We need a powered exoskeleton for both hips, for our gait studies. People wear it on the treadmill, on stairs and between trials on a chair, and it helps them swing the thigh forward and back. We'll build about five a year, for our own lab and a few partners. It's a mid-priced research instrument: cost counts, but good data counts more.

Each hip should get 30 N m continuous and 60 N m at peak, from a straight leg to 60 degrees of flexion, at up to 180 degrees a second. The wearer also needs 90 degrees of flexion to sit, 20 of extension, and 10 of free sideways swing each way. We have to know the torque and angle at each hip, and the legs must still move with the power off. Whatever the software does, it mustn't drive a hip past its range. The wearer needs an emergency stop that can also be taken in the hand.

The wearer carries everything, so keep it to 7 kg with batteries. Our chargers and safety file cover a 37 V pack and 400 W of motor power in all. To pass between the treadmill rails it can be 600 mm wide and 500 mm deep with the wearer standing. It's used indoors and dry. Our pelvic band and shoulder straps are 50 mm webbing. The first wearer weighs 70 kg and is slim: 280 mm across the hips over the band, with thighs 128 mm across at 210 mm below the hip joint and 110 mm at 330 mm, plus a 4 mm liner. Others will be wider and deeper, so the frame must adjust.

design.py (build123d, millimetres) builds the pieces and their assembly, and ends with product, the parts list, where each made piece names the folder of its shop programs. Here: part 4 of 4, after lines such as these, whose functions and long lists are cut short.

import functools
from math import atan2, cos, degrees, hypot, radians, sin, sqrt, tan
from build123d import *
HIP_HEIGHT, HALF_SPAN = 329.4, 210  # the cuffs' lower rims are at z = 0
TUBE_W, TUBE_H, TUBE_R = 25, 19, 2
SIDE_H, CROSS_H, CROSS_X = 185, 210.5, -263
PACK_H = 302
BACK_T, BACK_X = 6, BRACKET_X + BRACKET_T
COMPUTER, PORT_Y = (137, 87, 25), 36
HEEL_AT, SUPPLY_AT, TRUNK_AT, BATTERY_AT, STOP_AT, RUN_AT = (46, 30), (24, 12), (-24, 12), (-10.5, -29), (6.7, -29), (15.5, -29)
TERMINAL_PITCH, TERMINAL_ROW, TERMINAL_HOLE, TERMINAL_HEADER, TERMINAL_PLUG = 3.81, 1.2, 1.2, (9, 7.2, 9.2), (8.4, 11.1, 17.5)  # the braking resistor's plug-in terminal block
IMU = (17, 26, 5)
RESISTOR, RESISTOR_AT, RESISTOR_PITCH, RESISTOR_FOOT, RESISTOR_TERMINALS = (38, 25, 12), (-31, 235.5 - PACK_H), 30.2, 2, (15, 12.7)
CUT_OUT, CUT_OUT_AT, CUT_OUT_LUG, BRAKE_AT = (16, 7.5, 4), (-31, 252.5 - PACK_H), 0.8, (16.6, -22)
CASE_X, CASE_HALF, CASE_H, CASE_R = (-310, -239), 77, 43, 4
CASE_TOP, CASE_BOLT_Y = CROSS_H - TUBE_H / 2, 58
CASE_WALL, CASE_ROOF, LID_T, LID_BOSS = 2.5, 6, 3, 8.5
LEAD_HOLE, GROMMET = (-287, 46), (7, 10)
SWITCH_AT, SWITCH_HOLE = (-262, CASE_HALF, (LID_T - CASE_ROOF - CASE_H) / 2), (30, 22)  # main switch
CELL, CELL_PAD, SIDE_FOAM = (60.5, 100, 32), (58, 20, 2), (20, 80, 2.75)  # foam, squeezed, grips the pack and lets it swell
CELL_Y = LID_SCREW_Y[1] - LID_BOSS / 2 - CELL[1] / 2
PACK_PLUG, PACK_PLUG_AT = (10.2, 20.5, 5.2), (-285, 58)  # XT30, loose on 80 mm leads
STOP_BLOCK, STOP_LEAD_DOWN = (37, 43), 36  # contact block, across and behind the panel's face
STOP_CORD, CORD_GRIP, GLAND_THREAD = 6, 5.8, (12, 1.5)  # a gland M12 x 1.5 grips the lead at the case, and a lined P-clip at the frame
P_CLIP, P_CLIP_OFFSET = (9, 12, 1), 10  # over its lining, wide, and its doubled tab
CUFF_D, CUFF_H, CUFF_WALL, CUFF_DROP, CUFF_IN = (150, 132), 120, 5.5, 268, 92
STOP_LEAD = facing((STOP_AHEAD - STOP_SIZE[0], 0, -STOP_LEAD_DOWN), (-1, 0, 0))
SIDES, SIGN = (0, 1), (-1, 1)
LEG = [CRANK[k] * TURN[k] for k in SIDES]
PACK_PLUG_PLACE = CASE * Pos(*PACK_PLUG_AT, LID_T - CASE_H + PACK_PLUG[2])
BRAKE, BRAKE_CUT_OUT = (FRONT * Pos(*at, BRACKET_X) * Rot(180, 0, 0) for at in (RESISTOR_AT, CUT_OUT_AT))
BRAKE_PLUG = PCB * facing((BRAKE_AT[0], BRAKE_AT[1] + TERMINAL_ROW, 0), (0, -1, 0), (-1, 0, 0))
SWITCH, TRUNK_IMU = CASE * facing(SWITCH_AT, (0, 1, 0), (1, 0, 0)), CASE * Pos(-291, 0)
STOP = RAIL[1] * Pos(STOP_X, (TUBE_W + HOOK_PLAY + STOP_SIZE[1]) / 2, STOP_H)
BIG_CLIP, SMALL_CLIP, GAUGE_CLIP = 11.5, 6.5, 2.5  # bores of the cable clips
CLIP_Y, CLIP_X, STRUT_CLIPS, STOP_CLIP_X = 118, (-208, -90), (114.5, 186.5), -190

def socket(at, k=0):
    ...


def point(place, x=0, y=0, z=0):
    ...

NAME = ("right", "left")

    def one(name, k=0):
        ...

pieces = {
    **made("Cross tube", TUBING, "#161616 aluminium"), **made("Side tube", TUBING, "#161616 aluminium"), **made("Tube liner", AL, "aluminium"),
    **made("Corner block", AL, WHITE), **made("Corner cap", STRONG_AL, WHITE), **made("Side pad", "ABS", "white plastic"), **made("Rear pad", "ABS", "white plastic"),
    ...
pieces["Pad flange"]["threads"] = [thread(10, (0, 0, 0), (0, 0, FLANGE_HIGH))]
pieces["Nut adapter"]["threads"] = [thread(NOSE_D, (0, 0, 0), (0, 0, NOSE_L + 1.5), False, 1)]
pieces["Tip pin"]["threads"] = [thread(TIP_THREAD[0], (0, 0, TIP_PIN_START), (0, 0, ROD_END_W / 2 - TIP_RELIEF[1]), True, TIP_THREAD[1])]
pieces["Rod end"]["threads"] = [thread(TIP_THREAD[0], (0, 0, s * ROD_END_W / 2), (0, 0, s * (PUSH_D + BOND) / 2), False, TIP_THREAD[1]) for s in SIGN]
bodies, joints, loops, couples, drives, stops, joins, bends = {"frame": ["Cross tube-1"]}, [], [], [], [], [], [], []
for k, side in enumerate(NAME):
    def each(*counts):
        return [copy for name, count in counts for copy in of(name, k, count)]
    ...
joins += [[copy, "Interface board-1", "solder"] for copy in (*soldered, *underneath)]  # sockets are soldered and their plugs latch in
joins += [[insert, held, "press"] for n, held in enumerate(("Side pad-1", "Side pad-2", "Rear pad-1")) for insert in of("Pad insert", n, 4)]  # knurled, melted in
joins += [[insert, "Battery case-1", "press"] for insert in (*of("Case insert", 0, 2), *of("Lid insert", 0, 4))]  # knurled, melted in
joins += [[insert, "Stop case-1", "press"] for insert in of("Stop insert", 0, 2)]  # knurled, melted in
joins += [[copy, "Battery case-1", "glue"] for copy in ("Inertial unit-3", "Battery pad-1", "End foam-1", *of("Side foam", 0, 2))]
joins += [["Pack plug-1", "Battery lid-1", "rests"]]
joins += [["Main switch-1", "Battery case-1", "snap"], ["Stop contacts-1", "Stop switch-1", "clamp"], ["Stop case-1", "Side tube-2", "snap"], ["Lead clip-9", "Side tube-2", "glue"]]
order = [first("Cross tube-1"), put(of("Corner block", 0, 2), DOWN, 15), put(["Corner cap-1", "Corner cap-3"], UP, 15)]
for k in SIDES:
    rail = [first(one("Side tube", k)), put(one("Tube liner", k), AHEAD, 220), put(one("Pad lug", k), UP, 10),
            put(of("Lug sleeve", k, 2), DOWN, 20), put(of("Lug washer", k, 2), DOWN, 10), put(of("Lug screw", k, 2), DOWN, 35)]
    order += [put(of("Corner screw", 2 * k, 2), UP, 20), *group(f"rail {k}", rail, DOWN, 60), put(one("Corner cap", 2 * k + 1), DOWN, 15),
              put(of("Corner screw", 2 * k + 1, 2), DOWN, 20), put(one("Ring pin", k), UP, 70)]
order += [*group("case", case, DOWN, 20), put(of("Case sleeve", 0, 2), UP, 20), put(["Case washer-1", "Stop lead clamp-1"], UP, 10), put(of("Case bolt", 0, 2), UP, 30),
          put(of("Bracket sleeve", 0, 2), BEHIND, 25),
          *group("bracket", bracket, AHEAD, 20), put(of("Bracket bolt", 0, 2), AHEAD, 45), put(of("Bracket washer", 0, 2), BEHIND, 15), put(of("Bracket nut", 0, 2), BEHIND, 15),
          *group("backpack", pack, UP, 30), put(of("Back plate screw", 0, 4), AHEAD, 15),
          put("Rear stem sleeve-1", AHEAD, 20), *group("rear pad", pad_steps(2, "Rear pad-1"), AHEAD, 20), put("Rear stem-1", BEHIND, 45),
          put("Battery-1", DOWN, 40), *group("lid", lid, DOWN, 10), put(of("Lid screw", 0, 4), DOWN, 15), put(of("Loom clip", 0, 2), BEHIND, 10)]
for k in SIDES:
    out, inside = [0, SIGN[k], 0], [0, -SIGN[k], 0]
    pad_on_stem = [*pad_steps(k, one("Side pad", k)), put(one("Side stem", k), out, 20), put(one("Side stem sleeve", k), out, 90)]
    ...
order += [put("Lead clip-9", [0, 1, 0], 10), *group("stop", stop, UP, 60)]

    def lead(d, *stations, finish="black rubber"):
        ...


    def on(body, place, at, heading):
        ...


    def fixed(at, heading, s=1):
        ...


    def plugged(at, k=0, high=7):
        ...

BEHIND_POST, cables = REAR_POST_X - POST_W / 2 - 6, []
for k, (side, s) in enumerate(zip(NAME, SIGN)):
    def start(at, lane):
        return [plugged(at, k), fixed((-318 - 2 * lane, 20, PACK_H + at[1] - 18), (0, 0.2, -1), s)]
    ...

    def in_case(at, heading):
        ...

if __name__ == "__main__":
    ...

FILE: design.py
    def out_of_case():
        x, y = LEAD_HOLE[0] + 1.5, LEAD_HOLE[1]
        return [*[in_case((x, y, z), (0, 0, 1)) for z in (-CASE_ROOF - 2, 2)], in_case((x - 22, y - 12, 17), (-1, -0.7, 0.5)),
                fixed((-343, 21, 254), (0, -0.5, 1)), arriving(BATTERY_AT, -4)]

    def arriving(at, shift, high=15):
        return on("frame", socket(at), (shift, 0, high), (0, 0, -1))

    def at_switch(x, heading):
        return on("frame", SWITCH, (x, 0, -29), heading)

    def at_plug(s):
        return on("frame", BRAKE_PLUG, (s * TERMINAL_PITCH / 2, TERMINAL_HEADER[1] / 2, TERMINAL_PLUG[2]), (0, 0, 1))

    def at_terminal(s):
        return on("frame", BRAKE, (s * RESISTOR_TERMINALS[0] / 2, -RESISTOR_TERMINALS[1] / 2, RESISTOR[2]), (0, 0, -1))

    def at_cut_out(y, heading):
        return on("frame", BRAKE_CUT_OUT, (-CUT_OUT[0] - CUT_OUT[1] / 2, y, CUT_OUT[2] / 2), (heading, 0, 0))

    end, middle = PACK_PLUG[1] / 2, -PACK_PLUG[2] / 2
    plug = PACK_PLUG_PLACE  # on flat twin leads, 1 mm2 a core, that pass through the main switch
    slack = [on("frame", plug, (0, end, middle), (0, 1, 0)), on("frame", plug, (0, end + 4.5, middle + 8), (0, 0, 1)), on("frame", plug, (0, end - 3, middle + 16), (0, -1, 0))]
    cables += [lead(2.5, in_case((sum(CASE_X) / 2 + 7.25, CELL_Y + CELL[1] / 2, middle + 2 * PACK_PLUG[2] - CASE_H), (0, 1, 0)), on("frame", plug, (0, -end, middle), (0, 1, 0))),
               lead(2.5, *slack, in_case((-279, 45, SWITCH_AT[2]), (1, -0.6, 0)), at_switch(-5.5, (1, 0, 1)))]
    clipped, fork = HALF_SPAN + TUBE_W / 2 + 1.5 + SMALL_CLIP / 2, fixed((-342, 0, 240), (-0.4, -0.2, 1))
    cables += [
        lead(2.5, at_switch(5.5, (0, 0, -1)), in_case((-268, 39, -20), (-1, 0, 0)), *out_of_case()),
        lead(STOP_CORD, on("frame", STOP, (-STOP_BLOCK[0] / 2, 0, -STOP_LEAD_DOWN), (-1, 0, 0)), on("frame", STOP * STOP_LEAD, (0, 0, 24), (0, 0, 1)),  # 2 x 1.25 and 2 x 0.14 mm2
             *[fixed((STOP_CLIP_X + x, clipped, SIDE_H), (-1, 0, 0)) for x in (6, -6)], fixed((-215, 226, 194), (-0.6, -0.2, 0.7)), fixed((-224, 200, 219), (-0.1, -1, 0.4)),
             fixed((CROSS_X, 115, 226), (-0.5, -1, 0)), *[in_case((CROSS_X - P_CLIP_OFFSET, CASE_BOLT_Y + y, TUBE_H + P_CLIP[0] / 2), (0, -1, 0)) for y in (7, -7)],
             fixed((-310, 10, 224), (-1, -0.4, 0)), fork),
        lead(1.8, at_plug(1), fixed((-292, -14.5, 243), (0.5, -0.1, -1)), at_terminal(1)),  # 0.75 mm2, silicone
        lead(1.8, at_plug(-1), fixed((-288, -30, 246), (0.6, -1, -0.2)), fixed((-266, -60, 253), (1, -0.3, 0)), at_cut_out(-1.5, 1)),
        lead(1.8, at_cut_out(1.5, -1), fixed((-262, -59, 245), (-1, 0, -0.8)), fixed((-272, -46, 241), (0, 1, 0)), at_terminal(-1)),
        lead(3, fork, fixed((-340, -6, 259), (0.1, -0.2, 1)), arriving(STOP_AT, 0)),
        lead(1.5, fork, fixed((-336, -14, 259), (0.3, -0.2, 1)), arriving(RUN_AT, 0, 4.2)),
        lead(3, plugged(SUPPLY_AT), fixed((-322, -26, 296), (0, 0, -1)), fixed((-312, -20, 254), (0.7, 0.1, -1)), fixed((-274, -18, 250), (1, 0, 0)),
             fixed((BACK_X - COMPUTER[2] / 2, -18, PACK_H - COMPUTER[1] / 2 + 5), (0, 0, 1))),
        lead(2.5, plugged(TRUNK_AT), fixed((-322, 26, 296), (0, 0, -1)), fixed((-300, 28, 230), (0.3, 0, -1)), on("frame", TRUNK_IMU, (0, IMU[1] / 2, IMU[2] / 2), (0, -1, 0))),
    ]
    product = {
        "name": "Powered bilateral hip exoskeleton", "yearly": 5, "pieces": pieces, "bodies": bodies, "joins": joins, "joints": joints, "stops": stops, "bends": bends, "loops": loops,
        "couples": couples, "drives": drives, "cables": cables, "order": order,
        "tolerances": {"together": [["Carrier bar", name] for name in ("Hip arm", "Mirrored hip arm", "Pivot arm")]},
        "tools": [{"on": one("Thigh cuff", k), "at": point(LEG[k], 0, -CUFF_DROP, -CUFF_IN), "payload_kg": 0} for k in SIDES],  # a cuff pushes the thigh and carries nothing
        "stands": False, "mounted": ["Side pad-1", "Side pad-2"],  # it is worn: a pelvic band holds these and the rear pad
        "show": [{"move": {"right hip": 35, "left hip": -20}, "seconds": 0.8}, {"move": {"right hip": -20, "left hip": 35}, "seconds": 1},
                 {"move": {"right hip": 70, "left hip": -15}, "seconds": 1.2}, {"move": {"right hip": -15, "left hip": 70}, "seconds": 1.2},
                 {"move": {"right hip": 0, "left hip": 0}, "seconds": 0.8}, {"move": {"right abduction": 15, "left abduction": 15}, "seconds": 0.6},
                 {"move": {"right abduction": 0, "left abduction": 0}, "seconds": 0.6}],
        "spec": {"grams": 7000, "volts": 37, "watts": 400, "loads": [{"joint": f"{side} hip", "newton_metres": 60} for side in NAME]},
    }
